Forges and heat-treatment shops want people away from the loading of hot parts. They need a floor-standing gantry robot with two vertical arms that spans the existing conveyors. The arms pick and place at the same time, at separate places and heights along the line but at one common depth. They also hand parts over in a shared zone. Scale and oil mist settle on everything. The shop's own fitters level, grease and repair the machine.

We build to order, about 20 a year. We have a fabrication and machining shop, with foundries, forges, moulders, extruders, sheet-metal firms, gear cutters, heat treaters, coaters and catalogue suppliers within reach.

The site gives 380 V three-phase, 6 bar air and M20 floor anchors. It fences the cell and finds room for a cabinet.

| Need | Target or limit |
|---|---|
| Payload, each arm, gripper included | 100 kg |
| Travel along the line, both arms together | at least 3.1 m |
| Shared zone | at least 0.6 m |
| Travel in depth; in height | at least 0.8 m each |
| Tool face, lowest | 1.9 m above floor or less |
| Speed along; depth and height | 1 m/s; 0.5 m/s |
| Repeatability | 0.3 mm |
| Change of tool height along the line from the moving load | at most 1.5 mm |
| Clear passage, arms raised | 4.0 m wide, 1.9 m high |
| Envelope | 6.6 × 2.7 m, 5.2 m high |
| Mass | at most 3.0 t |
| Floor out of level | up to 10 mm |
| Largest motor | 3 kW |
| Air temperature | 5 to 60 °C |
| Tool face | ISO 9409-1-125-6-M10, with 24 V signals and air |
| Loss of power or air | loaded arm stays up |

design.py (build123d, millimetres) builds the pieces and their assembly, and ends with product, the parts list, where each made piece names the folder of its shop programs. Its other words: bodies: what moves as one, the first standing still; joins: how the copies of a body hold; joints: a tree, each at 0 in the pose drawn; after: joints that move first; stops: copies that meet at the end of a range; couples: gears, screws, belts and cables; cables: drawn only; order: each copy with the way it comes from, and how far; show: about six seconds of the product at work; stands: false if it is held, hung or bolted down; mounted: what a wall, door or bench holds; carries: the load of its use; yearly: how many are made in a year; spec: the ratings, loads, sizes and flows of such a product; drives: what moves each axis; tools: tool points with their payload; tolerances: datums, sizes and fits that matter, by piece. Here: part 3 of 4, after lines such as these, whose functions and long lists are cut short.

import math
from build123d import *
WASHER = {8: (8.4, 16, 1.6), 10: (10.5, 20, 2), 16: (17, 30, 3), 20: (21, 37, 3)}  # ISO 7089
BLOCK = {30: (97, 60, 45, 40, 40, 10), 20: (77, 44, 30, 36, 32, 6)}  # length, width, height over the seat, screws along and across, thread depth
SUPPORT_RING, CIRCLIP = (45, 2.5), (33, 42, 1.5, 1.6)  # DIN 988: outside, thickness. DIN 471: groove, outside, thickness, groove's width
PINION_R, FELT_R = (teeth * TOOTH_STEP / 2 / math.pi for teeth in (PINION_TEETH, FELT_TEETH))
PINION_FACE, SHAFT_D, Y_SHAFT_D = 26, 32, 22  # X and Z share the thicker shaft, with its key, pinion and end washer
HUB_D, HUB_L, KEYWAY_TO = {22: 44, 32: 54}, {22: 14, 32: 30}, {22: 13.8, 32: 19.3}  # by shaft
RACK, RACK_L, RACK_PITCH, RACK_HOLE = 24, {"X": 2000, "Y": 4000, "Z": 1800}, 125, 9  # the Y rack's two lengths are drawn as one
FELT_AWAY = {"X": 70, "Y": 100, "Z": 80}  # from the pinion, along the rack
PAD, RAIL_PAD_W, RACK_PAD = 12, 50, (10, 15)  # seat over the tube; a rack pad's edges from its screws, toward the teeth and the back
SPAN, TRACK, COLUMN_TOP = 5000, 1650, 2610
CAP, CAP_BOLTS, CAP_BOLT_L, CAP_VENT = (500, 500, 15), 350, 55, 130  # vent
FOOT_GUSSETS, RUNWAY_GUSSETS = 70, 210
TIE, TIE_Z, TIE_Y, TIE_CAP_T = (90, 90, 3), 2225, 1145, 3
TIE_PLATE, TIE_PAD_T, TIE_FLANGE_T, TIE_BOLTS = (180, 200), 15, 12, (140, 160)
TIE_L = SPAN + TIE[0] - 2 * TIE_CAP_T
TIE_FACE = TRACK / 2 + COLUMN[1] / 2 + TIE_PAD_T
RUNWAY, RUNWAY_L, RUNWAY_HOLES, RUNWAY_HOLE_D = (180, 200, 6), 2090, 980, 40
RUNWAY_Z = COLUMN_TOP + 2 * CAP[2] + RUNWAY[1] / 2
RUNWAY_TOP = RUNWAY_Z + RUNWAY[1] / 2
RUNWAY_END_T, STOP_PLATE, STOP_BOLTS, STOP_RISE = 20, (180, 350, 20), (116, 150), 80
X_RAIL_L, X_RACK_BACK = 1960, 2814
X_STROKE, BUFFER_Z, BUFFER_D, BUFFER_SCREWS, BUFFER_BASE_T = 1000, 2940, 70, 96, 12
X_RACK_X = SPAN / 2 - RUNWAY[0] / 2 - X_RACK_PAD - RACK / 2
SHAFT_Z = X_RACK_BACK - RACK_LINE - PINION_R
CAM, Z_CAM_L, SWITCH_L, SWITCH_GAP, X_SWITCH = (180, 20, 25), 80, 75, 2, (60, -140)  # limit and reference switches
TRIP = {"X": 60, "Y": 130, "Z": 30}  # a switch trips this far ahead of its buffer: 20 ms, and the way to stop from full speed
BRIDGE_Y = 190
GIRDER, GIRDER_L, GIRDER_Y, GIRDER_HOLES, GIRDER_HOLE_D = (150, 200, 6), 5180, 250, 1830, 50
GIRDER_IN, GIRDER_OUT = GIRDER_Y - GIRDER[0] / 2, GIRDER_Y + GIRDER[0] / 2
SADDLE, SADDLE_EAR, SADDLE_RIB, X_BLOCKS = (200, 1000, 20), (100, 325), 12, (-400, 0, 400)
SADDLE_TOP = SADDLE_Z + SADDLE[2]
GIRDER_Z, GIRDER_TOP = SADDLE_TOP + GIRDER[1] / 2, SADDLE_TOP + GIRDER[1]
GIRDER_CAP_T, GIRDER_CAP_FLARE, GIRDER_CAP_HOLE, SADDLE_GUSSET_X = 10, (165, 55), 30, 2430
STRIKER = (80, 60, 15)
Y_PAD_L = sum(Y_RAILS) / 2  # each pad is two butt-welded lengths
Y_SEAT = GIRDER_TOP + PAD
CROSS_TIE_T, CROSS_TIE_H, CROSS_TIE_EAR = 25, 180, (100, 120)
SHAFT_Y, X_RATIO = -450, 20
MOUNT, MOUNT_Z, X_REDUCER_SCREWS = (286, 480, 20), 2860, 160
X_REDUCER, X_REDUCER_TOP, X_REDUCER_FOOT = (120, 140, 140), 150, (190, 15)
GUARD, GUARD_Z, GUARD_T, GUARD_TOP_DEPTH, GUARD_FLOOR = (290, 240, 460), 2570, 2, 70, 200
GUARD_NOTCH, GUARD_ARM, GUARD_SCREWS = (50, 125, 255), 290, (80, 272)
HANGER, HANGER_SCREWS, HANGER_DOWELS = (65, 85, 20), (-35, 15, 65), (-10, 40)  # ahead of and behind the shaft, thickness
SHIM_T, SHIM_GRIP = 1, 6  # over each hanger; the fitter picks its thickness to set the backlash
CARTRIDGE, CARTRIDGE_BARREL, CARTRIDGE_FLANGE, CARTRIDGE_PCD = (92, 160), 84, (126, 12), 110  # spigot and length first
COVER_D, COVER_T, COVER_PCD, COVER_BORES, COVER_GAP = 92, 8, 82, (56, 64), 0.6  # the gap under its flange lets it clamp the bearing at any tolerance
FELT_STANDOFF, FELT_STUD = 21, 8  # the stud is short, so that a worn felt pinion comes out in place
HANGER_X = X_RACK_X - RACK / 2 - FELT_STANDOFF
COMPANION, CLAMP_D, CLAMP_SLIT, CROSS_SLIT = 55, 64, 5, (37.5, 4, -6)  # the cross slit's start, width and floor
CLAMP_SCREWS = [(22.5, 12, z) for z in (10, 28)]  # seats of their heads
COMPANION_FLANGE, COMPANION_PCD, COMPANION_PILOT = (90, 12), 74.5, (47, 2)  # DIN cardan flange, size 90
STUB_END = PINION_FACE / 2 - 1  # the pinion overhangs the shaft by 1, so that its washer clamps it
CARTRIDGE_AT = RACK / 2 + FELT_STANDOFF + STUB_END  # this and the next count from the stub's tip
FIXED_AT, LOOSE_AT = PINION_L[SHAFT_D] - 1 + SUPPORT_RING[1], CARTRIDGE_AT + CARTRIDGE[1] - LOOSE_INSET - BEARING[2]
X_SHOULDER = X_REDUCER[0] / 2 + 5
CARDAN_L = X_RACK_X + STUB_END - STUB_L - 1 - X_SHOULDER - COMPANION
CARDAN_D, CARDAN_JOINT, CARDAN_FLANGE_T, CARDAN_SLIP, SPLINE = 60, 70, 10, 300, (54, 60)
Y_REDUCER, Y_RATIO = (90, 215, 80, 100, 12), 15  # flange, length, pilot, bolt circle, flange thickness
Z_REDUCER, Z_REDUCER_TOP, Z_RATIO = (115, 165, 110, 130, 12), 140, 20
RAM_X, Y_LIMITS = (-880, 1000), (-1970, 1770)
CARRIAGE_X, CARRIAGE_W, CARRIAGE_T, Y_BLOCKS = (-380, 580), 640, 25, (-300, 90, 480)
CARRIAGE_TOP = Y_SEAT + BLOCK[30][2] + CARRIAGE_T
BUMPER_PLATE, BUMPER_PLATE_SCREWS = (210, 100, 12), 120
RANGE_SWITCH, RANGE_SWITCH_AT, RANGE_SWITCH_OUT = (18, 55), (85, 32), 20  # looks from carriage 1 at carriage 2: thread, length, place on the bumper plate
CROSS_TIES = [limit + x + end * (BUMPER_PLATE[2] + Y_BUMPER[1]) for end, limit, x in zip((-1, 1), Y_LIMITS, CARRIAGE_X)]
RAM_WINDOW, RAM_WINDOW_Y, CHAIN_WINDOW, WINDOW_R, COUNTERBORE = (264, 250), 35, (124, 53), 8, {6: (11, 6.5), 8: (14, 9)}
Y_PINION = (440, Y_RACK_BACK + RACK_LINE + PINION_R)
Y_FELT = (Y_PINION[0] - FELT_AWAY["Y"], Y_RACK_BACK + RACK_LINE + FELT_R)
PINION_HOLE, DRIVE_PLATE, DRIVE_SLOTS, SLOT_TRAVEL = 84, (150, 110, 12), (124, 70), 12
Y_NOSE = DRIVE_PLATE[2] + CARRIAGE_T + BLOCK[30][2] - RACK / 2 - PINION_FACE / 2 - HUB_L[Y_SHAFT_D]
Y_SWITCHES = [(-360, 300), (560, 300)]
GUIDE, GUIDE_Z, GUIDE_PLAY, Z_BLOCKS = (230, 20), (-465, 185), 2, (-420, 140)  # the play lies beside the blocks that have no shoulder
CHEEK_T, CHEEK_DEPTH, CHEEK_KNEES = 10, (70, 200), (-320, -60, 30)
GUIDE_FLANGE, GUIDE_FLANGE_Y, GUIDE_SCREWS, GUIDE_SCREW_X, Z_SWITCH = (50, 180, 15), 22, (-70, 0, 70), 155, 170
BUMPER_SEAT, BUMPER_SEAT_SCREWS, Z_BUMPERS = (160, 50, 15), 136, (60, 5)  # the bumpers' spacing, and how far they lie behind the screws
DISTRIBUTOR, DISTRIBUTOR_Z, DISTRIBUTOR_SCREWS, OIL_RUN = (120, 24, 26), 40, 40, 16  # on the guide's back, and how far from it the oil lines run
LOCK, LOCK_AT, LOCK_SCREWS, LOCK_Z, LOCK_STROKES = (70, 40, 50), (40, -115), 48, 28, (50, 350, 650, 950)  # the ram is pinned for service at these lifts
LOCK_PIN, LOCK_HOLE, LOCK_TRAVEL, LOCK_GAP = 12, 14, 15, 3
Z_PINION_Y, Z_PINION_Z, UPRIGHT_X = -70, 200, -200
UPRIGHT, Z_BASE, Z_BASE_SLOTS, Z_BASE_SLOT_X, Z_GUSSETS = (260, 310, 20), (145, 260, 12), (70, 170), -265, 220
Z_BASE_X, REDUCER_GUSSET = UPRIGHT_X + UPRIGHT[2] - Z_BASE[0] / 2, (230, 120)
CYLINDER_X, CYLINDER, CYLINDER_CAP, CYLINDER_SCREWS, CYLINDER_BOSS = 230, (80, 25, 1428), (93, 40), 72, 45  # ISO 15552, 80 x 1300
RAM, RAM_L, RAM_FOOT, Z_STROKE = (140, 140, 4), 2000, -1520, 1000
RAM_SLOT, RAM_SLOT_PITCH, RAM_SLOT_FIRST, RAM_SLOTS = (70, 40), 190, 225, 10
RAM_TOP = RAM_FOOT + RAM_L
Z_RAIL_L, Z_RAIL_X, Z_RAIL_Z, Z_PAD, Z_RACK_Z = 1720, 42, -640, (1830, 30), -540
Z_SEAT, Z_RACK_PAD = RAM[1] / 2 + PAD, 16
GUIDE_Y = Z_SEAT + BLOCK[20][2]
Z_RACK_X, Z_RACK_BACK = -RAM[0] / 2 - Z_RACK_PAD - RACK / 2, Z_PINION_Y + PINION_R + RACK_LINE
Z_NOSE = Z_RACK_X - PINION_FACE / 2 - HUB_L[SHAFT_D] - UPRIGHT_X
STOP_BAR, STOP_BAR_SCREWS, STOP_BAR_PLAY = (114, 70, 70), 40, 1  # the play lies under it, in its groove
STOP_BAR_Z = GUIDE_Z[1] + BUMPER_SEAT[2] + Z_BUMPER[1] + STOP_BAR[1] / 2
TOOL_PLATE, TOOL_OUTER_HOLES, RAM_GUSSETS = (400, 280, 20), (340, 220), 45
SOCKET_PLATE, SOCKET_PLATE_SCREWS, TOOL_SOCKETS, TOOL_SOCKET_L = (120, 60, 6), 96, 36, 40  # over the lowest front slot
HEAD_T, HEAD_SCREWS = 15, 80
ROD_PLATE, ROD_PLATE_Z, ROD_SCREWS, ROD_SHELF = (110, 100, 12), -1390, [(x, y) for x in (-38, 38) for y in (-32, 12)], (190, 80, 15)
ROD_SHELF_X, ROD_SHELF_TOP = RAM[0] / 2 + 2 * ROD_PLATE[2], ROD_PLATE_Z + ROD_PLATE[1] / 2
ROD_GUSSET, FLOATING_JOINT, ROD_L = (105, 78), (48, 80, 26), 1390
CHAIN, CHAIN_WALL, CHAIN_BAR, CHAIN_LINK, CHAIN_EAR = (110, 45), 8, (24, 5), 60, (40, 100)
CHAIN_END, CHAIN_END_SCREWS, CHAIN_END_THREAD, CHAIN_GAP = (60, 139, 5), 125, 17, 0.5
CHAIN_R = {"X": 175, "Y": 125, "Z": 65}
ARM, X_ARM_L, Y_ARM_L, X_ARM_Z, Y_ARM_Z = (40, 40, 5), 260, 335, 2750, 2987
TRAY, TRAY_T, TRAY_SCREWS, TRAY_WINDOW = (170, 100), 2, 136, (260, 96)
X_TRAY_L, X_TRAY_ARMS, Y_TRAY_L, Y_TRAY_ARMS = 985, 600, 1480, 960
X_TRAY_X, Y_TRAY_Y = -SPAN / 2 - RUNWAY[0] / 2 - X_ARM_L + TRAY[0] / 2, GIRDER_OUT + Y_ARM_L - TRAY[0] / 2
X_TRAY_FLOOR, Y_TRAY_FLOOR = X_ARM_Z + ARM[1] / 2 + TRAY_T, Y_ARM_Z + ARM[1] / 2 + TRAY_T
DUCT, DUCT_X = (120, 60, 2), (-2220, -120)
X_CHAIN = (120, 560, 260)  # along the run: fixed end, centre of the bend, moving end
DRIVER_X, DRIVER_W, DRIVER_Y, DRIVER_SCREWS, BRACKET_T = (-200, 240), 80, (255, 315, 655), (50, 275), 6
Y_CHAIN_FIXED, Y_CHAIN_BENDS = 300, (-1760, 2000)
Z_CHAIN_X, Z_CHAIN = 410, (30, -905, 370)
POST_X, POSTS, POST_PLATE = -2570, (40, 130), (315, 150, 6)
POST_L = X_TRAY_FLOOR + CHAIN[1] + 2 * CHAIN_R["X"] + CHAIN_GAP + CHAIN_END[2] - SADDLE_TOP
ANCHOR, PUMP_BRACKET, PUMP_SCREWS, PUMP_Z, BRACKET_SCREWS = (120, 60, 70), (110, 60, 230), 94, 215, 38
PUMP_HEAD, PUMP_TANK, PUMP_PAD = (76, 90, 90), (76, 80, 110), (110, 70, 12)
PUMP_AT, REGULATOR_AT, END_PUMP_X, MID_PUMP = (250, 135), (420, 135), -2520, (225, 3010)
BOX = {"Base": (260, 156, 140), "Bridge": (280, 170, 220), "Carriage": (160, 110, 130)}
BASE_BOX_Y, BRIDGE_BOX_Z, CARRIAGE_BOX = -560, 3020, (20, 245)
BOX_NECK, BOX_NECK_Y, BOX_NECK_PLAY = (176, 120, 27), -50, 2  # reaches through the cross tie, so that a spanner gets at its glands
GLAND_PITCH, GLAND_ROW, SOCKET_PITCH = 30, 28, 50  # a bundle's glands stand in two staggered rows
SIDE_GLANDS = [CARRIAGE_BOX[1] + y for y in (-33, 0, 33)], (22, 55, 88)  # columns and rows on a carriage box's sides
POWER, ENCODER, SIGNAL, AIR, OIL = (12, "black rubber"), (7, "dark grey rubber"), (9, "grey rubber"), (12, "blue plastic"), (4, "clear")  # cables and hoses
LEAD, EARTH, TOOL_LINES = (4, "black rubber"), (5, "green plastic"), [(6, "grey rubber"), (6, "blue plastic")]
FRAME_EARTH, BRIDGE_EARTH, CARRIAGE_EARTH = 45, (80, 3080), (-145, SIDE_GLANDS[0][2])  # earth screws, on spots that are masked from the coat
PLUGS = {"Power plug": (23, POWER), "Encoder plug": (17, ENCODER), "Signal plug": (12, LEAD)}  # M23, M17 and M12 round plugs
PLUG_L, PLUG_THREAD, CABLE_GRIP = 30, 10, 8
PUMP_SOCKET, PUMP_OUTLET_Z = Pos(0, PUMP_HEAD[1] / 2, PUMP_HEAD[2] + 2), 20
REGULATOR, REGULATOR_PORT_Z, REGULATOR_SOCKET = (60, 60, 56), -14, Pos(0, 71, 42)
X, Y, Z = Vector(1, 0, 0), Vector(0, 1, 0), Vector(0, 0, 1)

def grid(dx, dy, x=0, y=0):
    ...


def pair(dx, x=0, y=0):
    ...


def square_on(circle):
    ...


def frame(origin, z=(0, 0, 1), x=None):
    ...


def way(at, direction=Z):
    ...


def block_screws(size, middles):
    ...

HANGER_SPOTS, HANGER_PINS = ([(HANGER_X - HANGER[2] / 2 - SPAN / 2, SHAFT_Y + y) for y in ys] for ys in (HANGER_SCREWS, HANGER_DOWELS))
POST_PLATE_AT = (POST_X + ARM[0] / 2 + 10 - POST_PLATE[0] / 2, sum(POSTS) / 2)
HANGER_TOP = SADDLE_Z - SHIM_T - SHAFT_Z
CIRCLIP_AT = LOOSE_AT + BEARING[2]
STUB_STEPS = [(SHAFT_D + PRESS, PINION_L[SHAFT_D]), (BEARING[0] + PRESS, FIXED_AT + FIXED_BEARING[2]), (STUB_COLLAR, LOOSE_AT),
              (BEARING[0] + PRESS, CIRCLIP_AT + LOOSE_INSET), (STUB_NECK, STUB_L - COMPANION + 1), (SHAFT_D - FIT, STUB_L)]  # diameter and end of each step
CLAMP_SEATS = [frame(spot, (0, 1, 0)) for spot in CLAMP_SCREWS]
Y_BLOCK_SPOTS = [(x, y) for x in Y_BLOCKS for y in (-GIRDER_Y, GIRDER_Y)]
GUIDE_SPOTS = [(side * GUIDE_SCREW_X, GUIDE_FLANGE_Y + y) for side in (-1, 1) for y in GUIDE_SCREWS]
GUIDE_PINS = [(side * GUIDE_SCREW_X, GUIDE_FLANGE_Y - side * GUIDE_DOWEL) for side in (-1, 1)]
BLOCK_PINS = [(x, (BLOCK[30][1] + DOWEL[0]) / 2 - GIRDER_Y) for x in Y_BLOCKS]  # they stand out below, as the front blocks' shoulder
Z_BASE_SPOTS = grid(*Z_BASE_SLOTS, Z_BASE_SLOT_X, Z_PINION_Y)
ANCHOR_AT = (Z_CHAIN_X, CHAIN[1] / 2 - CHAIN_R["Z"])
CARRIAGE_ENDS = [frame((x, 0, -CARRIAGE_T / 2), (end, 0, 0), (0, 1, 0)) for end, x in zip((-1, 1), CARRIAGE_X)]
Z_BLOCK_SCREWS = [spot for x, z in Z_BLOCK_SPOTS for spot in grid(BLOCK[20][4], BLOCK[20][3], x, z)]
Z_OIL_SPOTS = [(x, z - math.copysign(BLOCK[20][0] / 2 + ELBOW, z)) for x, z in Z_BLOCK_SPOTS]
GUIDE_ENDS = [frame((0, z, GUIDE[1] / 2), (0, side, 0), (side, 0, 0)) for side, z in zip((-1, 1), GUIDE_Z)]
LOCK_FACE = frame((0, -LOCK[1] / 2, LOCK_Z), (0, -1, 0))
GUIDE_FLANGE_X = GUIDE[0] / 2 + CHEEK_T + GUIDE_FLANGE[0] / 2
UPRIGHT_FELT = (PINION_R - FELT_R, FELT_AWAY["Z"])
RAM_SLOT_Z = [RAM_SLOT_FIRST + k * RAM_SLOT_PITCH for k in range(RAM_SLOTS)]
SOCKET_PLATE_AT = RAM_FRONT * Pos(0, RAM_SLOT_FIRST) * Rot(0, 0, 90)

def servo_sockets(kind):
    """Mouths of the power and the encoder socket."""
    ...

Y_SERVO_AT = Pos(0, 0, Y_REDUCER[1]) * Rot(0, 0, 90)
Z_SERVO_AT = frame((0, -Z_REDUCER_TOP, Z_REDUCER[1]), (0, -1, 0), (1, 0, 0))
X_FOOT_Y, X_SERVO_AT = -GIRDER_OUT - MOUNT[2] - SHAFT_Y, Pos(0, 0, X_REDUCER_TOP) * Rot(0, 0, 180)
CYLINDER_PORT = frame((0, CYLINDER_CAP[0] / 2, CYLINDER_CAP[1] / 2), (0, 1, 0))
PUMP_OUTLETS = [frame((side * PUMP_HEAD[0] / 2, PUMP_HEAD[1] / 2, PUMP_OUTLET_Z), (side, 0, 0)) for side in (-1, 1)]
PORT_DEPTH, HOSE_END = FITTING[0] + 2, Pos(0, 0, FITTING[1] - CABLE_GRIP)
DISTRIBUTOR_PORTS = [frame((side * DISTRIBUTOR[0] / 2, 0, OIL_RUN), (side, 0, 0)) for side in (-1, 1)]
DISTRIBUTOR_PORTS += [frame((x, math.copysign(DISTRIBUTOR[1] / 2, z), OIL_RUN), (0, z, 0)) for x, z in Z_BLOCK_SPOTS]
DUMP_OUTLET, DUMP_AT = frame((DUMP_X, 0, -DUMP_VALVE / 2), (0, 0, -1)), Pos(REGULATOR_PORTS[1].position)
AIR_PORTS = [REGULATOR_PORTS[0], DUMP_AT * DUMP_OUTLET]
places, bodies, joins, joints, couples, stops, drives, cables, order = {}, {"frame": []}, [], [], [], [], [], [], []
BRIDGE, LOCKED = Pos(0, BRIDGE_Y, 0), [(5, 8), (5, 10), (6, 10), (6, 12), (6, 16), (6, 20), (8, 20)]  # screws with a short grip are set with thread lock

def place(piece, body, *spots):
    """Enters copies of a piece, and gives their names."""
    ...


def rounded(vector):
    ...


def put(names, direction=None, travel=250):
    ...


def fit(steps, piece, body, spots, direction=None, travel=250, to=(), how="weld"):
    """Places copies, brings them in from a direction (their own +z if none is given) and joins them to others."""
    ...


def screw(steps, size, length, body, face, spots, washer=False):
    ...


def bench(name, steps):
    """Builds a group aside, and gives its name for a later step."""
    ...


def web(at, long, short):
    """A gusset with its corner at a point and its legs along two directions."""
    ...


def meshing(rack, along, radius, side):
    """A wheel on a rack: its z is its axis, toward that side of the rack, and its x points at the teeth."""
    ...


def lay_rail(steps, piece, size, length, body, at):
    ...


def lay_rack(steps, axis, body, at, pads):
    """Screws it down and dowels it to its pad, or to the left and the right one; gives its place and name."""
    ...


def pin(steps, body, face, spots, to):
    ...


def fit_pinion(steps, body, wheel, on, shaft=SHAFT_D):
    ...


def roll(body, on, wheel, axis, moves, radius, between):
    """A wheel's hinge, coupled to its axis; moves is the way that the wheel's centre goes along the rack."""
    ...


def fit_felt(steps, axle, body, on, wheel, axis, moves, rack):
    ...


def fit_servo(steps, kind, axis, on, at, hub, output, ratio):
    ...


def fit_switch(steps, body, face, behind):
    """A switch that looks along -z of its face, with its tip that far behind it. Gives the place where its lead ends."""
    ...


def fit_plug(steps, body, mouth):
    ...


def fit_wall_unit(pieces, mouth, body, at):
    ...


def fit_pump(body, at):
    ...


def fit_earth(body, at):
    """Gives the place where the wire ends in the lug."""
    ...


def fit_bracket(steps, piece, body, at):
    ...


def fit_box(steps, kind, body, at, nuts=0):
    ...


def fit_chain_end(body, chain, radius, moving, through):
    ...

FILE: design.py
def lay_runway(end):
    at, steps, half, seat_z = Pos(end * SPAN / 2, 0) * Rot(0, 0, 90 - 90 * end), [], RUNWAY[0] / 2, COLUMN_TOP + CAP[2]
    beam = fit(steps, "Runway", "frame", [at * frame((0, -RUNWAY_L / 2, RUNWAY_Z), (0, 1, 0))])
    for side in (-1, 1):
        fit(steps, "Runway end", "frame", [at * frame((0, side * RUNWAY_L / 2, RUNWAY_Z), (0, side, 0))], to=beam)
        seat = fit(steps, "Cap plate", "frame", [at * Pos(0, side * TRACK / 2, seat_z)], -Z, to=beam)
        for piece, out, legs in (("Large gusset", X, (Z, X)), ("Small gusset", -X, (-X, Z))):
            fit(steps, piece, "frame", [at * web(out * half + Vector(0, side * TRACK / 2 + y, seat_z + CAP[2]), *legs) for y in (-RUNWAY_GUSSETS, RUNWAY_GUSSETS)], way(at, out), to=seat + beam)
    rail = at * Pos(0, 0, RUNWAY_TOP + PAD) * Rot(0, 0, 90)
    fit(steps, "X rail pad", "frame", [rail * Pos(0, 0, -PAD)], to=beam)
    pad = fit(steps, "X rack pad", "frame", [at * frame((-half, 0, X_RACK_BACK - RACK_HOLE), (-1, 0, 0), (0, -1, 0))], to=beam)
    if end < 0:
        fit(steps, "X tray arm", "frame", [frame((-SPAN / 2 - half, middle + y, X_ARM_Z), (-1, 0, 0), (0, -1, 0)) for middle, _ in pair(X_TRAY_L) for y, _ in pair(X_TRAY_ARMS)], to=beam)
        fit(steps, "Switch cam", "frame", [Pos(-SPAN / 2 - X_SWITCH[0], X_SWITCH[1] + side * ((X_STROKE + CAM[0]) / 2 - TRIP["X"]), RUNWAY_TOP) * Rot(0, 0, 90) for side in (-1, 1)], to=beam)
    order.append(put(bench(f"runway {end}", steps), Z))
    corners = [spot for side in (-1, 1) for spot in grid(CAP_BOLTS, CAP_BOLTS, y=side * TRACK / 2)]
    for x, y in grid(CAP_BOLTS, CAP_BOLTS):
        bolts = place(f"Hexagon bolt M16x{CAP_BOLT_L}", "frame", *[at * frame((x, y + side * TRACK / 2, COLUMN_TOP), (0, 0, -1)) for side in (-1, 1)])
        order.append({"put": bolts, "path": [[0, 0, -90], rounded(way(at, Vector(x, y)) * 2)]})
    fit(order, "Washer M16", "frame", [at * Pos(x, y, seat_z + CAP[2]) for x, y in corners], travel=40)
    fit(order, "Nut M16", "frame", [at * Pos(x, y, seat_z + CAP[2] + WASHER[16][2]) for x, y in corners], travel=40)
    lay_rail(order, "X rail", 30, X_RAIL_L, "frame", rail)
    rack = lay_rack(order, "X", "frame", frame((end * X_RACK_X, 0, X_RACK_BACK), (0, 0, -1), (0, -end, 0)), pad)
    fit(order, "X guide block", "bridge", [Pos(end * SPAN / 2, BRIDGE_Y + y, RUNWAY_TOP + PAD) * Rot(0, 0, 90 * end) for y in X_BLOCKS], -Y, RUNWAY_L)
    for side in (-1, 1):
        face = frame((end * SPAN / 2, side * (RUNWAY_L / 2 + RUNWAY_END_T), RUNWAY_Z), (0, side, 0), (-side, 0, 0))
        fit(order, "Stop plate", "frame", [face])
        screw(order, 16, 40, "frame", face * Pos(0, 0, STOP_PLATE[2]), grid(*STOP_BOLTS))
        seat = face * frame((0, BUFFER_Z - RUNWAY_Z, 0), (0, 0, -1))
        fit(order, "Runway buffer", "frame", [seat], travel=60)
        screw(order, 10, 30, "frame", face * Pos(0, BUFFER_Z - RUNWAY_Z, STOP_PLATE[2]), pair(BUFFER_SCREWS))
    return rack


def hang_tie(side):
    steps = []
    bar = fit(steps, "Tie bar", "frame", [frame((-TIE_L / 2, side * TIE_Y, TIE_Z), (1, 0, 0), (0, 0, side))])
    faces = [frame((end * SPAN / 2, side * TIE_FACE, TIE_Z), (0, side, 0)) for end in (-1, 1)]
    for end, face in zip((-1, 1), faces):
        fit(steps, "Tie cap", "frame", [frame((end * TIE_L / 2, side * TIE_Y, TIE_Z), (end, 0, 0))], to=bar)
        stub = fit(steps, "Tie stub", "frame", [face * Pos(0, 0, TIE_FLANGE_T)], -side * Y, to=bar)
        fit(steps, "Tie flange", "frame", [face], -side * Y, to=stub)
    order.append(put(bench(f"tie {side}", steps), side * Y))
    for face in faces:
        screw(order, 12, 25, "frame", face * Pos(0, 0, TIE_FLANGE_T), grid(*TIE_BOLTS))


def lay_trays(piece, body, middles, arms):
    for at in middles:
        fit(order, piece, body, [at], travel=150)
        screw(order, 5, 8, body, at * Pos(0, 0, TRAY_T), grid(arms, TRAY_SCREWS))


TURNED_OVER = Rot(180, 0, 0)
FRONT_GIRDER_AT = BRIDGE * frame((-GIRDER_L / 2, -GIRDER_Y, GIRDER_Z), (1, 0, 0), (0, 1, 0))
TRACKS = [BRIDGE * Rot(0, 0, turn) * Pos(0, -GIRDER_Y, Y_SEAT) for turn in (0, 180)]
END_PUMP = BRIDGE * Pos(END_PUMP_X, GIRDER_Y - BRACKET_SCREWS, Y_SEAT)
MID_PUMP_AT = BRIDGE * Pos(MID_PUMP[0], -GIRDER_OUT - PUMP_PAD[2], MID_PUMP[1]) * Rot(0, 0, 180)


def weld_bridge():
    """Its Y seats are milled while it stands on its saddles, so that they are straight under its own weight."""
    steps = []
    front = fit(steps, "Front girder", "bridge", [FRONT_GIRDER_AT])
    saddles = [fit(steps, piece, "bridge", [BRIDGE * Pos(end * SPAN / 2, 0, SADDLE_TOP) * Rot(0, 180, 0)], -Z, to=front)[0] for end, piece in ((-1, "Left saddle"), (1, "Right saddle"))]
    rear = fit(steps, "Rear girder", "bridge", [BRIDGE * frame((-GIRDER_L / 2, GIRDER_Y, GIRDER_Z), (1, 0, 0), (0, 1, 0))], Z, to=saddles)
    for end, saddle, tie_x in zip((-1, 1), saddles, CROSS_TIES):
        fit(steps, "Cross tie", "bridge", [BRIDGE * frame((tie_x - CROSS_TIE_T * (end < 0), 0, GIRDER_TOP), (1, 0, 0), (0, 1, 0))], Z, to=front + rear)
        for side, beam in ((-1, front), (1, rear)):
            fit(steps, "Girder cap", "bridge", [BRIDGE * frame((end * (GIRDER_L + GIRDER_CAP_T) / 2, side * GIRDER_Y, SADDLE_TOP), (side, 0, 0), (0, side, 0)) * Pos(0, 0, -GIRDER_CAP_T / 2)], end * X, to=beam + [saddle])
            fit(steps, "Large gusset", "bridge", [BRIDGE * web((end * SADDLE_GUSSET_X, side * GIRDER_OUT, SADDLE_TOP), side * Y, Z)], Z, to=beam + [saddle])
            fit(steps, "Striker", "bridge", [BRIDGE * frame((end * SPAN / 2, side * SADDLE[1] / 2, SADDLE_TOP + STRIKER[1] / 2), (0, -side, 0))], Z, to=[saddle])
    left = fit(steps, "Left front pad", "bridge", [BRIDGE * Pos(-Y_PAD_L / 2, 0, GIRDER_TOP)], to=front)
    fit(steps, "Front pad", "bridge", [BRIDGE * Pos(Y_PAD_L / 2, 0, GIRDER_TOP)], to=front + left)
    left = fit(steps, "Rear pad", "bridge", [TRACKS[1] * Pos(Y_PAD_L / 2, 0, -PAD)], to=rear)
    fit(steps, "Rear pad", "bridge", [TRACKS[1] * Pos(-Y_PAD_L / 2, 0, -PAD)], to=rear + left)
    for side, beam in ((-1, front), (1, rear)):
        fit(steps, "Girder flat", "bridge", [BRIDGE * Pos(0, side * GIRDER_Y, SADDLE_TOP) * TURNED_OVER], to=beam)
    fit(steps, "Switch cam", "bridge", [BRIDGE * Pos(limit + x + end * (CAM[0] / 2 - TRIP["Y"]), y, GIRDER_TOP) for end, limit, (x, y) in zip((-1, 1), Y_LIMITS, Y_SWITCHES)], to=rear)
    fit(steps, "Reducer mount", "bridge", [BRIDGE * frame((0, -GIRDER_OUT, MOUNT_Z), (0, -1, 0))], to=front)
    fit(steps, "Pump pad", "bridge", [MID_PUMP_AT * frame((0, -PUMP_PAD[2], 0), (0, 1, 0))], to=front)
    fit(steps, "Pump pad", "bridge", [END_PUMP * Pos(0, BRACKET_SCREWS, -PUMP_PAD[2])], to=rear)
    arms = [middle + x for middle in (-Y_TRAY_L, 0, Y_TRAY_L) for x, _ in pair(Y_TRAY_ARMS)]
    names = fit(steps, "Y tray arm", "bridge", [BRIDGE * frame((x, GIRDER_OUT, Y_ARM_Z), (0, 1, 0), (-1, 0, 0)) for x in arms], to=rear)
    fit(steps, "Cable duct", "bridge", [BRIDGE * frame((DUCT_X[0], Y_TRAY_Y, DUCT_Z), (1, 0, 0), (0, 1, 0))], -Z, to=[name for name, x in zip(names, arms) if x < DUCT_X[1]])
    posts = fit(steps, "Chain post", "bridge", [BRIDGE * Pos(POST_X, y, SADDLE_TOP) for y in POSTS], to=saddles[:1])
    fit(steps, "Post plate", "bridge", [BRIDGE * Pos(*POST_PLATE_AT, SADDLE_TOP + POST_L)], to=posts)
    return bench("bridge", steps)


DUCT_Z = Y_ARM_Z - ARM[1] / 2 - DUCT[1] / 2
SHAFT_AT = BRIDGE * Pos(0, SHAFT_Y, SHAFT_Z)


def fit_companion(steps, at, shaft):
    fit(steps, "Companion flange", "X pinion", [at], travel=80, to=[shaft], how="clamp")
    screw(steps, 8, 30, "X pinion", at * CLAMP_SEATS[0], [(0, CLAMP_SCREWS[0][2] - z) for _, _, z in CLAMP_SCREWS])


def hang_pinion(end, rack, rack_name):
    along = (rack.inverse() * SHAFT_AT).position.X
    wheel, steps = meshing(rack, along, PINION_R, 1), []
    stub_at = wheel * Pos(0, 0, -STUB_END)
    housing, stub = stub_at * Pos(0, 0, CARTRIDGE_AT), fit(steps, "Stub shaft", "X pinion", [stub_at])[0]
    for bearing, z, side in (("Fixed bearing", FIXED_AT, -1), ("Bearing", LOOSE_AT, 1)):
        rings = place(f"{bearing} inner ring", "X pinion", stub_at * Pos(0, 0, z)) + place(f"{bearing} outer ring", "bridge", stub_at * Pos(0, 0, z))
        steps.append(put(rings, side * way(wheel), 160))
        joins.append([rings[0], stub, "press"])
    fit(steps, "Circlip", "X pinion", [stub_at * Pos(0, 0, CIRCLIP_AT)], travel=140, to=[stub], how="clamp")
    fit(steps, "Bearing cartridge", "bridge", [housing], travel=300)
    hanger = fit(steps, "Hanger", "bridge", [SHAFT_AT * frame((end * (HANGER_X - HANGER[2] / 2) - HANGER[2] / 2, 0, 0), (1, 0, 0), (0, 1, 0))], -way(wheel), 100)
    screw(steps, 8, 25, "bridge", housing * Pos(0, 0, HANGER[2] + CARTRIDGE_FLANGE[1]), square_on(CARTRIDGE_PCD))
    cover = housing * frame((0, 0, -COVER_GAP), (0, 0, -1))
    fit(steps, "Bearing cover", "bridge", [cover], travel=80)
    screw(steps, 5, 16, "bridge", cover * Pos(0, 0, COVER_T), square_on(COVER_PCD))
    fit(steps, "Support ring", "X pinion", [stub_at * Pos(0, 0, FIXED_AT - SUPPORT_RING[1])], -way(wheel), 80)
    pinion = fit_pinion(steps, "X pinion", wheel, stub)
    fit_companion(steps, stub_at * Pos(0, 0, STUB_STEPS[-2][1]), stub)
    if end > 0:
        roll("X pinion", "bridge", wheel, "X", Y, PINION_R, [pinion, rack_name])
    fit_felt(steps, "Felt axle", f"X felt {1 + (end > 0)}", "bridge", meshing(rack, along - end * FELT_AWAY["X"], FELT_R, 1), "X", Y, rack_name)
    order.append({"put": bench(f"pinion unit {end}", steps), "path": [[0, 0, -10], [-end * 400, 0, 0]]})
    fit(order, "Hanger shim", "bridge", [SHAFT_AT * frame((end * (HANGER_X - HANGER[2] / 2), 0, HANGER_TOP + SHIM_T * (end > 0)), (0, 0, -end), (0, 1, 0))], -end * X, 80)
    top = BRIDGE * Pos(0, 0, SADDLE_TOP)
    screw(order, 10, 35, "bridge", top, [(end * (SPAN / 2 + x), y) for x, y in HANGER_SPOTS])
    pin(order, "bridge", top, [(end * (SPAN / 2 + x), y) for x, y in HANGER_PINS], hanger)


def bolt_cardan(flange):
    """Each screw goes in from the side, between the yoke's ears."""
    for spot in square_on(COMPANION_PCD):
        names = screw([], 8, 20, "X pinion", flange * Pos(0, 0, CARDAN_FLANGE_T), [spot])
        order.append({"put": names, "path": [rounded(way(flange) * 22), rounded(way(flange, Vector(spot)) * 2)]})


def drive_bridge():
    steps, servo_at, slid = [], SHAFT_AT * X_SERVO_AT, {}
    inner = [SHAFT_AT * frame((end * (X_SHOULDER + COMPANION), 0, 0), (end, 0, 0)) for end in (-1, 1)]
    for at in inner:
        outer, back = at * frame((0, 0, CARDAN_L), (0, 0, -1)), way(at) * (COMPANION_PILOT[1] + 1)
        names = place("Cardan shaft", "X pinion", at) + place("Cardan slip yoke", "X pinion", outer)
        order.append({"put": names, "path": [rounded(-back), [0, -150, 0]]})
        bolt_cardan(outer)
        slid[names[0]] = rounded(back)
    unit = place("X reducer", "bridge", SHAFT_AT) + place("X reducer input", "X rotor", servo_at) + place("X reducer output", "X pinion", SHAFT_AT)
    steps.append(put(unit))
    for end in (-1, 1):
        fit_companion(steps, SHAFT_AT * frame((end * X_SHOULDER, 0, 0), (end, 0, 0)), unit[2])
    order.append({**put(bench("X reducer", steps), -Y), "aside": slid})  # the cardan shafts slide back on their splines to let the pilots pass
    screw(order, 10, 35, "bridge", SHAFT_AT * frame((0, X_FOOT_Y - X_REDUCER_FOOT[1], 0), (0, -1, 0)), grid(X_REDUCER_SCREWS, X_REDUCER_SCREWS))
    for at in inner:
        bolt_cardan(at)
    servo = fit_servo(order, "X", "X", "bridge", servo_at, unit[1], unit[2], X_RATIO)
    drives.append({"joint": "X", "by": servo, "rated": 5400, "peak": 8000, "speed": 500, "brake": True})
    guard = BRIDGE * Pos(0, -GIRDER_OUT - GUARD[1], GUARD_Z)
    fit(order, "Drive guard", "bridge", [guard], -Y, 300)
    for side in (-1, 1):
        screw(order, 6, 12, "bridge", guard * frame((side * GUARD[0] / 2, GUARD[1] - MOUNT[2] / 2, 0), (side, 0, 0)), [(z, 0) for z in GUARD_SCREWS])
    return servo_at

def weld_ram(n, at):
    body, steps, half = f"ram {n}", [], RAM[0] / 2
    ram = fit(steps, "Ram", body, [at * Pos(0, 0, RAM_FOOT)])
    tool = fit(steps, "Tool plate", body, [at * Pos(0, 0, RAM_FOOT) * TURNED_OVER], to=ram)
    fit(steps, "Head plate", body, [at * Pos(0, 0, RAM_TOP)], to=ram)
    for out in (X, -X):
        fit(steps, "Small gusset", body, [at * web(out * half + Vector(0, y, RAM_FOOT), out, Z) for y in (-RAM_GUSSETS, RAM_GUSSETS)], out, to=ram + tool)
    fit(steps, "Small gusset", body, [at * web((0, -half, RAM_FOOT), Z, -Y)], -Y, to=ram + tool)
    rails = [at * frame((x, Z_SEAT, Z_RAIL_Z), (0, 1, 0), (0, 0, 1)) for x in (-Z_RAIL_X, Z_RAIL_X)]
    fit(steps, "Z rail pad", body, [rail * Pos(0, 0, -PAD) for rail in rails], to=ram)
    pad = fit(steps, "Z rack pad", body, [at * frame((-half, Z_RACK_BACK - RACK_HOLE, Z_RACK_Z), (-1, 0, 0))], to=ram)
    fit(steps, "Rod pad", body, [at * frame((half, 0, ROD_PLATE_Z), (1, 0, 0), (0, 1, 0))], to=ram)
    fit(steps, "Z switch cam", body, [at * frame((0, half, Z_SWITCH - rise + end * (Z_CAM_L / 2 - TRIP["Z"])), (0, 1, 0), (0, 0, 1)) for end, rise in ((1, 0), (-1, Z_STROKE))], to=ram)
    for rail in rails:
        lay_rail(steps, "Z rail", 20, Z_RAIL_L, body, rail)
    for z in Z_BLOCKS:  # they are screwed to the guide only once the ram hangs in it, those at the shoulder first
        fit(steps, "Z guide block", f"carriage {n}", [at * frame((x, Z_SEAT, z), (0, 1, 0), (0, 0, -z)) for x in (-Z_RAIL_X, Z_RAIL_X)], Z, RAM_TOP + 100 - z)
    rack, rack_name = lay_rack(steps, "Z", body, at * frame((Z_RACK_X, Z_RACK_BACK, Z_RACK_Z), (0, -1, 0), (0, 0, 1)), pad)
    fit(steps, "Slot grommet", body, [at * frame((half, 0, RAM_FOOT + RAM_SLOT_Z[-1]), (1, 0, 0))], travel=30)
    cover = at * Pos(0, 0, RAM_FOOT) * SOCKET_PLATE_AT
    fit(steps, "Socket plate", body, [cover], travel=30)
    screw(steps, 5, 10, body, cover * Pos(0, 0, SOCKET_PLATE[2]), pair(SOCKET_PLATE_SCREWS))
    for piece, (x, y) in zip(("Tool signal socket", "Tool air socket"), pair(TOOL_SOCKETS)):
        fit(steps, piece, body, [cover * Pos(x, y, SOCKET_PLATE[2]) * TURNED_OVER], -Y, 50)
    return bench(body, steps), rack, rack_name, tool[0]


GUIDE_AT = frame((0, GUIDE_Y + GUIDE[1], 0), (0, -1, 0))
GUIDE_BACK = GUIDE_AT * Rot(0, 180, 0)
DISTRIBUTOR_AT = GUIDE_BACK * Pos(0, DISTRIBUTOR_Z)


def weld_guide(n, at):
    body, steps = f"carriage {n}", []
    guide = fit(steps, "Guide plate", body, [at * GUIDE_AT])
    for side in (-1, 1):
        cheek = fit(steps, "Guide cheek", body, [at * frame((side * (GUIDE[0] + CHEEK_T) / 2 + CHEEK_T / 2, GUIDE_Y + GUIDE[1], 0), (-1, 0, 0), (0, -1, 0))], side * X, to=guide)
        fit(steps, "Guide flange", body, [at * Pos(side * GUIDE_FLANGE_X, GUIDE_FLANGE_Y, GUIDE_FLANGE[2]) * Rot(0, 0, 90 - 90 * side) * TURNED_OVER], side * X, to=cheek)
    return bench(f"guide {n}", steps)


def fit_z_bumpers(steps, body, end):
    fit(steps, "Bumper seat", body, [end], travel=25)
    screw(steps, 8, 30, body, end * Pos(0, 0, BUMPER_SEAT[2]), pair(BUMPER_SEAT_SCREWS))
    return fit(steps, "Z bumper", body, [end * Pos(x, y, BUMPER_SEAT[2]) for x, y in pair(Z_BUMPERS[0], y=Z_BUMPERS[1])], travel=30)[0]


def fit_lock(steps, n, at):
    """With the ram at one of the lock's lifts, a fitter pins it, and only then dumps the air or takes off the servo."""
    body, lock, face = f"carriage {n}", f"lock {n}", at * Pos(*LOCK_AT) * LOCK_FACE
    fit(steps, "Lock block", body, [at * Pos(*LOCK_AT)], travel=80)
    screw(steps, 10, 70, body, at * Pos(*LOCK_AT, LOCK[2]), pair(LOCK_SCREWS))
    unit = place("Index bolt", body, face) + place("Index pin", lock, face)
    steps.append(put(unit, -Y, 80))
    joints.append({"name": lock, "type": "slide", "on": body, "moves": lock, "at": rounded(face.position), "axis": [0, 1, 0], "range": [0, LOCK_TRAVEL],
                   "after": {f"Z{n}": LOCK_STROKES[0]}, "holds_by": unit})
    stops.extend({"joint": lock, "at": end, "between": unit[::-1]} for end in (0, LOCK_TRAVEL))


def build_z_drive(n, at, rack, rack_name):
    body, axis, steps = f"carriage {n}", f"Z{n}", []
    base = fit(steps, "Reducer base", body, [at * Pos(Z_BASE_X, Z_PINION_Y, Z_BASE[2]) * TURNED_OVER])
    upright = fit(steps, "Reducer upright", body, [at * frame((UPRIGHT_X, Z_PINION_Y, Z_PINION_Z), (1, 0, 0), (0, 1, 0))], Z, to=base)
    fit(steps, "Reducer gusset", body, [at * web((UPRIGHT_X, y, Z_BASE[2]), Z, -X) for y, _ in pair(Z_GUSSETS, Z_PINION_Y)], -X, to=base + upright)
    wheel = meshing(rack, Z_PINION_Z - Z_RACK_Z, PINION_R, 1)
    flange = wheel * Pos(0, 0, PINION_FACE / 2 + HUB_L[SHAFT_D] + Z_NOSE)
    unit = place("Z reducer", body, flange) + place("Z reducer input", f"{axis} rotor", flange * Z_SERVO_AT) + place("Z reducer output", f"{axis} pinion", flange)
    steps.append(put(unit, way(flange), 160))
    screw(steps, 8, 30, body, flange * frame((0, 0, -UPRIGHT[2]), (0, 0, -1)), square_on(Z_REDUCER[3]))
    roll(f"{axis} pinion", body, wheel, axis, -Z, PINION_R, [fit_pinion(steps, f"{axis} pinion", wheel, unit[2]), rack_name])
    fit_felt(steps, "Long felt axle", f"{axis} felt", body, meshing(rack, Z_PINION_Z + FELT_AWAY["Z"] - Z_RACK_Z, FELT_R, 1), axis, -Z, rack_name)
    return bench(f"{axis} drive", steps), unit, flange * Z_SERVO_AT


def build_y_drive(n, at, rack, rack_name):
    body, axis, steps = f"carriage {n}", f"Y{n}", []
    fit(steps, "Drive plate", body, [at * frame((*Y_PINION, DRIVE_PLATE[2]), (0, 0, -1))])
    wheel = meshing(rack, (rack.inverse() * at * Pos(*Y_PINION)).position.X, PINION_R, 1)
    flange = wheel * Pos(0, 0, PINION_FACE / 2 + HUB_L[Y_SHAFT_D] + Y_NOSE)
    servo_at = flange * Y_SERVO_AT
    unit = place("Y reducer", body, flange) + place("Y reducer input", f"{axis} rotor", servo_at) + place("Y reducer output", f"{axis} pinion", flange)
    steps.append(put(unit, Z, 120))
    screw(steps, 6, 16, body, flange * frame((0, 0, COUNTERBORE[6][1] - DRIVE_PLATE[2]), (0, 0, -1)), square_on(Y_REDUCER[3]))
    roll(f"{axis} pinion", body, wheel, axis, X, PINION_R, [fit_pinion(steps, f"{axis} pinion", wheel, unit[2], Y_SHAFT_D), rack_name])
    return bench(f"{axis} drive", steps), unit, servo_at


def build_carriage(n, y_rack, y_rack_name):
    body, ram_body, at, steps = f"carriage {n}", f"ram {n}", BRIDGE * Pos(RAM_X[n - 1], 0, CARRIAGE_TOP), []
    guide = weld_guide(n, at)
    ram, z_rack, z_rack_name, tool = weld_ram(n, at)
    z_drive, z_unit, z_servo_at = build_z_drive(n, at, z_rack, z_rack_name)
    y_drive, y_unit, y_servo_at = build_y_drive(n, at, y_rack, y_rack_name)
    back_at = at * frame((RAM[0] / 2 + ROD_PLATE[2], 0, ROD_PLATE_Z), (1, 0, 0), (0, 1, 0))
    back = fit(steps, "Rod back", ram_body, [back_at])
    shelf = fit(steps, "Rod shelf", ram_body, [at * Pos(ROD_SHELF_X, 0, ROD_SHELF_TOP - ROD_SHELF[2])], X, to=back)
    fit(steps, "Rod gusset", ram_body, [at * web((ROD_SHELF_X, 0, ROD_SHELF_TOP - ROD_SHELF[2]), X, -Z)], X, to=back + shelf)
    joint_at = at * Pos(CYLINDER_X, 0, ROD_SHELF_TOP)
    fit(steps, "Floating joint", ram_body, [joint_at], Z, 60)
    fit(steps, "Nut M20x1.5, thread lock", ram_body, [joint_at * frame((0, 0, -ROD_SHELF[2]), (0, 0, -1))], travel=40)
    rod_bracket, rod_end = bench(f"rod bracket {n}", steps), joint_at * Pos(0, 0, FLOATING_JOINT[1])
    steps = [put(place("Cylinder barrel", body, at * Pos(CYLINDER_X, 0)) + place("Piston rod", ram_body, rod_end * Pos(0, 0, -FLOATING_JOINT[2])))]
    fit(steps, "Thin nut M20x1.5", ram_body, [rod_end], -Z, 50)
    cylinder, steps = bench(f"cylinder {n}", steps), []

    base = fit(steps, "Carriage plate", body, [at])
    pin(steps, body, at, BLOCK_PINS, base)
    steps.append(put(guide, Z, 600))
    screw(steps, 10, 35, body, at * Pos(0, 0, GUIDE_FLANGE[2]), GUIDE_SPOTS)
    pin(steps, body, at * Pos(0, 0, GUIDE_FLANGE[2]), GUIDE_PINS, base)
    steps.append(put(ram, -Z, 1100))
    screw(steps, 5, 25, body, at * GUIDE_BACK, Z_BLOCK_SCREWS)
    bumpers = [fit_z_bumpers(steps, body, at * GUIDE_AT * end) for end in GUIDE_ENDS]
    stop_at = at * frame((0, Z_SEAT, STOP_BAR_Z), (0, 1, 0))
    stop_bar = fit(steps, "Stop bar", ram_body, [stop_at], travel=100)
    screw(steps, 10, 80, ram_body, stop_at * Pos(0, 0, STOP_BAR[2]), grid(2 * Z_RAIL_X, STOP_BAR_SCREWS))
    fit(steps, "Oil distributor", body, [at * DISTRIBUTOR_AT], travel=40)
    screw(steps, 5, 35, body, at * DISTRIBUTOR_AT * Pos(0, 0, DISTRIBUTOR[2]), pair(DISTRIBUTOR_SCREWS))
    fit_lock(steps, n, at)
    steps.append(put(z_drive, -Y, 300))
    screw(steps, 10, 35, body, at * Pos(0, 0, Z_BASE[2]), Z_BASE_SPOTS, washer=True)
    steps.append(put(rod_bracket, X, 300))
    screw(steps, 8, 20, ram_body, back_at * Pos(0, 0, ROD_PLATE[2]), ROD_SCREWS)
    steps.append(put(cylinder, Z, ROD_L))
    fit(steps, "Cylinder fitting", body, [at * Pos(CYLINDER_X, 0) * CYLINDER_PORT], travel=20)
    screw(steps, 10, 40, body, at * frame((CYLINDER_X, 0, -CARRIAGE_T), (0, 0, -1)), grid(CYLINDER_SCREWS, CYLINDER_SCREWS))
    for end in CARRIAGE_ENDS:
        fit(steps, "Bumper plate", body, [at * end], travel=30)
        screw(steps, 8, 30, body, at * end * Pos(0, 0, BUMPER_PLATE[2]), pair(BUMPER_PLATE_SCREWS))
    inner = at * CARRIAGE_ENDS[2 - n] * Pos(0, 0, BUMPER_PLATE[2])
    fit(steps, "Y bumper", body, [inner], travel=40)
    if n == 1:
        lens = inner * Pos(*RANGE_SWITCH_AT, RANGE_SWITCH_OUT) * TURNED_OVER
        fit(steps, "Range switch", body, [lens], X, 80)
        fit(steps, "Switch nut", body, [inner * Pos(*RANGE_SWITCH_AT)], travel=40)
        end, (y, z) = seen_from(at, fit_plug(steps, body, lens * Pos(0, 0, RANGE_SWITCH[1]))), (SIDE_GLANDS[0][2], SIDE_GLANDS[1][0])
        turn = end - X * (CABLE_GRIP + PLUG_L + 17)
        route(*LEAD, on(body, at, end, turn, (turn.X, y, z), (CARRIAGE_BOX[0] + BOX["Carriage"][0] / 2, y, z)))
    order.append({"put": bench(body, steps), "path": [[0, 7, 0], [0, 0, 1700]]})
    screw(order, 8, 25, body, at * Pos(0, 0, -COUNTERBORE[8][1]), block_screws(30, Y_BLOCK_SPOTS))
    fit_felt(order, "Felt axle", f"Y{n} felt", body, meshing(y_rack, (y_rack.inverse() * at * Pos(*Y_FELT)).position.X, FELT_R, 1), f"Y{n}", X, y_rack_name)
    order[-1] = {"put": order[-1]["put"], "path": [[0, 0, -FELT_STUD - 1], [0, 60, 0], [0, 0, -400]]}

    fit_bracket(order, "Chain anchor", body, at * Pos(*ANCHOR_AT))
    chain = at * frame((Z_CHAIN_X, 0, Z_CHAIN[1]), (0, 1, 0), (0, 0, -1))
    fit(order, "Z chain", body, [chain], -Z, 500)
    screw(order, 6, 12, body, at * frame((ANCHOR_AT[0], ANCHOR_AT[1] - CHAIN_BAR[1], Z_CHAIN[0] + CHAIN_EAR[0] / 2), (0, -1, 0)), pair(CHAIN_EAR[1]))
    head = at * Pos(0, 0, RAM_TOP + HEAD_T)
    fit(order, "Head arm", ram_body, [head], Y)
    screw(order, 8, 20, ram_body, head * Pos(0, 0, BRACKET_T), grid(HEAD_SCREWS, HEAD_SCREWS))
    fit_chain_end(ram_body, chain, CHAIN_R["Z"], Z_CHAIN[2] - Z_CHAIN[1], BRACKET_T)
    order.append({"put": y_drive, "path": [[0, 6, 0], [0, 0, 150]]})
    screw(order, 8, 30, body, at * Pos(0, 0, DRIVE_PLATE[2]), grid(*DRIVE_SLOTS, *Y_PINION), washer=True)
    y_servo = fit_servo(order, "Y", f"Y{n}", body, y_servo_at, *y_unit[1:], Y_RATIO)
    z_servo = fit_servo(order, "Z", f"Z{n}", body, z_servo_at, *z_unit[1:], Z_RATIO)
    fit_box(order, "Carriage", body, at * Pos(*CARRIAGE_BOX))
    z_lead = fit_switch(order, body, at * GUIDE_BACK * Pos(0, Z_SWITCH), GUIDE_Y + GUIDE[1] - RAM[1] / 2 - CAM[2] - SWITCH_GAP)
    y_lead = fit_switch(order, body, at * Pos(*Y_SWITCHES[n - 1]), CARRIAGE_TOP - GIRDER_TOP - CAM[2] - SWITCH_GAP)
    pump = fit_pump(body, fit_bracket(order, "Pump bracket", body, at * Pos(*PUMP_AT)))
    regulator = fit_wall_unit(("Air regulator",), REGULATOR_SOCKET, body, fit_bracket(order, "Pump bracket", body, at * Pos(*REGULATOR_AT)))
    fit(order, "Dump valve", body, [regulator * DUMP_AT], X, 20)
    for port in AIR_PORTS:
        fit(order, "Regulator fitting", body, [regulator * port], travel=20)
    driver = at * Pos(DRIVER_X[n - 1], 0)
    fit(order, "Chain driver", body, [driver], travel=60)
    screw(order, 6, 16, body, driver * Pos(0, 0, BRACKET_T), pair(DRIVER_SCREWS[0], y=DRIVER_SCREWS[1]))
    fit_chain_end(body, y_chain_at(n), CHAIN_R["Y"], y_chain_runs(n)[1], BRACKET_T)

    drives.append({"joint": f"Y{n}", "by": y_servo, "rated": 700, "peak": 2100, "speed": 1000, "brake": True})
    drives.append({"joint": f"Z{n}", "by": z_servo, "rated": 2750, "peak": 6000, "speed": 500, "brake": True})
    stops.append({"joint": f"Z{n}", "at": 0, "between": [stop_bar[0], bumpers[1]]})
    stops.append({"joint": f"Z{n}", "at": Z_STROKE, "between": [tool, bumpers[0]]})
    wire_carriage(n, at, y_servo_at, z_servo_at, y_lead, z_lead, pump, regulator, fit_earth(body, at * Pos(*CARRIAGE_EARTH)))


def y_chain_at(n):
    return BRIDGE * Pos(Y_CHAIN_BENDS[n - 1], Y_TRAY_Y, Y_TRAY_FLOOR + CHAIN[1] / 2 + CHAIN_R["Y"]) * Rot(0, 0, 180 * (n == 1))


def y_chain_runs(n):
    bend = abs(Y_CHAIN_BENDS[n - 1])
    return bend - Y_CHAIN_FIXED, bend - abs(RAM_X[n - 1] + DRIVER_X[n - 1]) + CHAIN_END[0] / 2


X_CHAIN_AT = Pos(X_TRAY_X, X_CHAIN[1], X_TRAY_FLOOR + CHAIN[1] / 2 + CHAIN_R["X"]) * Rot(0, 0, 90)
X_CHAIN_RUNS = (X_CHAIN[1] - X_CHAIN[0], X_CHAIN[1] - X_CHAIN[2])
BRIDGE_BOX_AT = BRIDGE * frame((CROSS_TIES[0], 0, BRIDGE_BOX_Z), (1, 0, 0), (0, 1, 0))


# Ties and clips, and the seals in the boxes' lids, are left out
def bent(corners, radius, lane=(0, 0, 0)):
    """Points and directions through (body, point) corners, rounded to a radius, or to one for each.
    lane shifts them sideways, so that a bundle keeps its order round each bend."""
    points, shift = [Vector(point) for _, point in corners], Vector(lane)
    radii = radius if isinstance(radius, list) else [radius] * len(corners)
    ways = [(b - a).normalized() for a, b in zip(points, points[1:])]
    through = [(corners[0][0], points[0] + shift, ways[0])]
    for (body, _), corner, before, after, bend in zip(corners[1:], points[1:], ways, ways[1:], radii):
        angle = before.get_angle(after)
        lead = bend * math.tan(math.radians(angle / 2))
        through.append((body, corner - before * lead + shift, before))
        if angle > 0.1:
            shift = shift.rotate(Axis((0, 0, 0), before.cross(after)), angle)
            through.append((body, corner + after * lead + shift, after))
    return through + [(corners[-1][0], points[-1] + shift, ways[-1])]


def route(d, finish, corners, radius=None, lane=(0, 0, 0), head=(), tail=()):
    """A cable or hose. In a bundle, head and tail are the corners of its own ways to its glands; it sweeps from them to its lane."""
    legs = [(head, 3.5 * d), (corners, radius or 3.5 * d, lane), (tail, 3.5 * d)]
    through = [point for leg in legs if leg[0] for point in bent(*leg)]
    kept = [b for a, b in zip([None] + through, through) if not a or (b[1] - a[1]).length > 1]
    cables.append({"d": d, "finish": finish, "through": [[body, rounded(point), rounded(direction)] for body, point, direction in kept]})


def on(body, at, *points):
    return [(body, (at * Pos(point)).position) for point in points]


def round_chain(body, at, radius):
    """Corners that take a cable round a chain's bend."""
    return on(body, at, (radius, 0, -radius), (radius, 0, radius))


def seen_from(at, place):
    return (at.inverse() * place).position


def box_entries(kind):
    """Diameter and place of each cable that ends on a box, in the box's own axes."""
    size, found = Vector(BOX[kind]) + Z * 2 * BOX_NECK[2], {}
    for box in places[f"{kind} box"]:
        for cable in cables:
            for (_, point, direction), out in ((cable["through"][0], 1), (cable["through"][-1], -1)):
                at = box.inverse() * Location(Plane(point, z_dir=Vector(direction) * out))
                if all(abs(v) < side / 2 + 0.1 for v, side in zip(at.position - Z * BOX[kind][2] / 2, size)):
                    found[tuple(round(v, 1) for v in at.position)] = cable["d"], at
    return found.values()


CARRIAGE_LINES, TRUNK = [POWER, POWER, EARTH, AIR, SIGNAL, ENCODER, ENCODER], ([POWER] * 5 + [EARTH, AIR], [ENCODER] * 5 + [SIGNAL] * 3 + [AIR])
LANE_GAP, TIER, TOOL_RUN, LEAD_OUT, GLAND_OUT = 1.5, 14, 65, 45, 28  # spacing in a bundle, a height over a carriage, and the straight runs out of a unit and a gland


def lanes(lines):
    """Each line of a flat bundle, how far it lies from the middle, and the same for its gland, across the bundle and out of its plane."""
    widths = [d + LANE_GAP for d, _ in lines]
    return [(line, sum(widths[:k]) + (widths[k] - sum(widths)) / 2, (k - (len(lines) - 1) / 2) * GLAND_PITCH / 2, (k % 2 - 0.5) * GLAND_ROW) for k, line in enumerate(lines)]


def motor_lines(at, kind, servo):
    """Each of a servo's two cables, its end in the socket, and the point beyond its plug where it turns."""
    for k, (mouth, (_, line)) in enumerate(zip(servo_sockets(kind), PLUGS.values())):
        yield k, line, seen_from(at, servo * mouth * Pos(0, 0, -CABLE_GRIP)), seen_from(at, servo * mouth * Pos(0, 0, PLUG_L + LEAD_OUT + k * TIER))


def unit_ends(at, unit, mouth=PUMP_SOCKET, ports=PUMP_OUTLETS):
    """The lead's end in a wall unit's socket, the point over its plug where the lead turns, and its two ports."""
    return [seen_from(at, unit * port) for port in (mouth * Pos(0, 0, -CABLE_GRIP), mouth * Pos(0, 0, PLUG_L + 20), *ports)]


def wire_carriage(n, at, y_servo, z_servo, y_lead, z_lead, pump, regulator, lug):
    body, ram, (x, y), (length, _, height) = f"carriage {n}", f"ram {n}", CARRIAGE_BOX, BOX["Carriage"]
    left, right, (columns, (low, middle, high)) = x - length / 2, x + length / 2, SIDE_GLANDS
    for k, line, end, turn in motor_lines(at, "Z", z_servo):
        z = (middle, high)[k]
        route(*line, on(body, at, (left, columns[0], z), (turn.X, columns[0], z), (turn.X, turn.Y, z), turn, end))
    for k, line, end, turn in motor_lines(at, "Y", y_servo):
        lane = columns[k + 1]
        route(*line, on(body, at, (right, lane, middle), (turn.X, lane, middle), (turn.X, turn.Y, middle), turn, end))
    end = seen_from(at, z_lead)
    route(*LEAD, on(body, at, end, (end.X, y - 20, end.Z), (end.X, y - 20, height)))
    end = seen_from(at, y_lead)
    route(*LEAD, on(body, at, end, (end.X, end.Y, high), (end.X - math.copysign(60, end.X), columns[2], high), (left if n == 1 else right, columns[2], high)))
    end, over, z_outlet, y_outlet = unit_ends(at, pump)
    route(*LEAD, on(body, at, (x + 10, y - 20, height), (x + 10, y - 20, over.Z), over, end))
    route(*OIL, on(body, at, y_outlet, (Y_FELT[0], y_outlet.Y, y_outlet.Z), (*Y_FELT, y_outlet.Z), (*Y_FELT, FELT_STUD - CARRIAGE_T)))
    inlet, outlet, *ports = [(DISTRIBUTOR_AT * port).position for port in DISTRIBUTOR_PORTS]
    down, behind, felt_y, felt_z = z_outlet.X - 32, UPRIGHT_X - 50, Z_PINION_Y + UPRIGHT_FELT[0], Z_PINION_Z + UPRIGHT_FELT[1]
    route(*OIL, on(body, at, z_outlet, (down, z_outlet.Y, z_outlet.Z), (down, inlet.Y, inlet.Z), inlet))
    route(*OIL, on(body, at, outlet, (behind, outlet.Y, outlet.Z), (behind, outlet.Y, felt_z), (behind, felt_y, felt_z), (UPRIGHT_X + UPRIGHT[2] - FELT_STUD, felt_y, felt_z)))
    for port, (_, z) in zip(ports, Z_OIL_SPOTS):
        route(*OIL, on(body, at, port, (port.X, port.Y, z), (port.X, Z_SEAT + 0.8 * BLOCK[20][2], z)))
    end = seen_from(at, lug)
    route(*EARTH, on(body, at, end, end + X * 12), tail=on(body, at, (left - 22, end.Y, low), (left, end.Y, low)))
    end, over, inlet, outlet = unit_ends(at, regulator, REGULATOR_SOCKET, [port * HOSE_END for port in AIR_PORTS])
    route(*LEAD, on(body, at, (x + 30, y + 10, height), (x + 30, y + 10, over.Z), over, end))
    end = (Pos(CYLINDER_X, 0) * CYLINDER_PORT * HOSE_END).position
    rise, fall, past = (port + out * (LEAD_OUT + CABLE_GRIP) for port, out in ((inlet, -X), (outlet, -Z), (end, Y)))
    route(*AIR, on(body, at, (right, y, high), (rise.X, y, high), rise, inlet))
    route(*AIR, on(body, at, outlet, fall, (fall.X, past.Y, past.Z), past, end))
    r, slot_z, top, rise = CHAIN_R["Z"], RAM_FOOT + RAM_SLOT_Z[-1], ANCHOR[2] + 60, Z_CHAIN_X - 120
    for line, side, z in zip(TOOL_LINES, (-1, 1), (high, middle)):
        head = on(body, at, (right, columns[0], z), (GUIDE_SCREW_X, columns[0], z), (GUIDE_SCREW_X, columns[0] - 30, z))
        path = on(body, at, (GUIDE_SCREW_X, 60, TOOL_RUN), (GUIDE_SCREW_X, -r, TOOL_RUN), (rise, -r, TOOL_RUN), (rise, -r, top), (Z_CHAIN_X, -r, top),
                  (Z_CHAIN_X, -r, Z_CHAIN[1] - r), (Z_CHAIN_X, r, Z_CHAIN[1] - r), (Z_CHAIN_X, r, Z_CHAIN[2] - 20))
        path += on(ram, at, (Z_CHAIN_X, r, slot_z), (RAM[0], r, slot_z), (RAM[0] - 35, 0, slot_z), (0, 0, slot_z), (0, 0, RAM_FOOT + 500))
        end = Vector(0, TOOL_SOCKET_L - CABLE_GRIP - SOCKET_PLATE[2] - RAM[1] / 2, RAM_FOOT + RAM_SLOT_FIRST + side * TOOL_SOCKETS / 2)
        turn = end + Y * (45 - 10 * side)
        route(*line, path, [30] * 4 + [r, r, 0] + [30] * 4, (0, 0, -5 * side), head, on(ram, at, turn + Z * 100, turn, end))


NECK_X, NECK_LEADS_Y = CROSS_TIES[0] - BOX_NECK[2], 25  # the neck's face, and the column of glands beside the bundle's
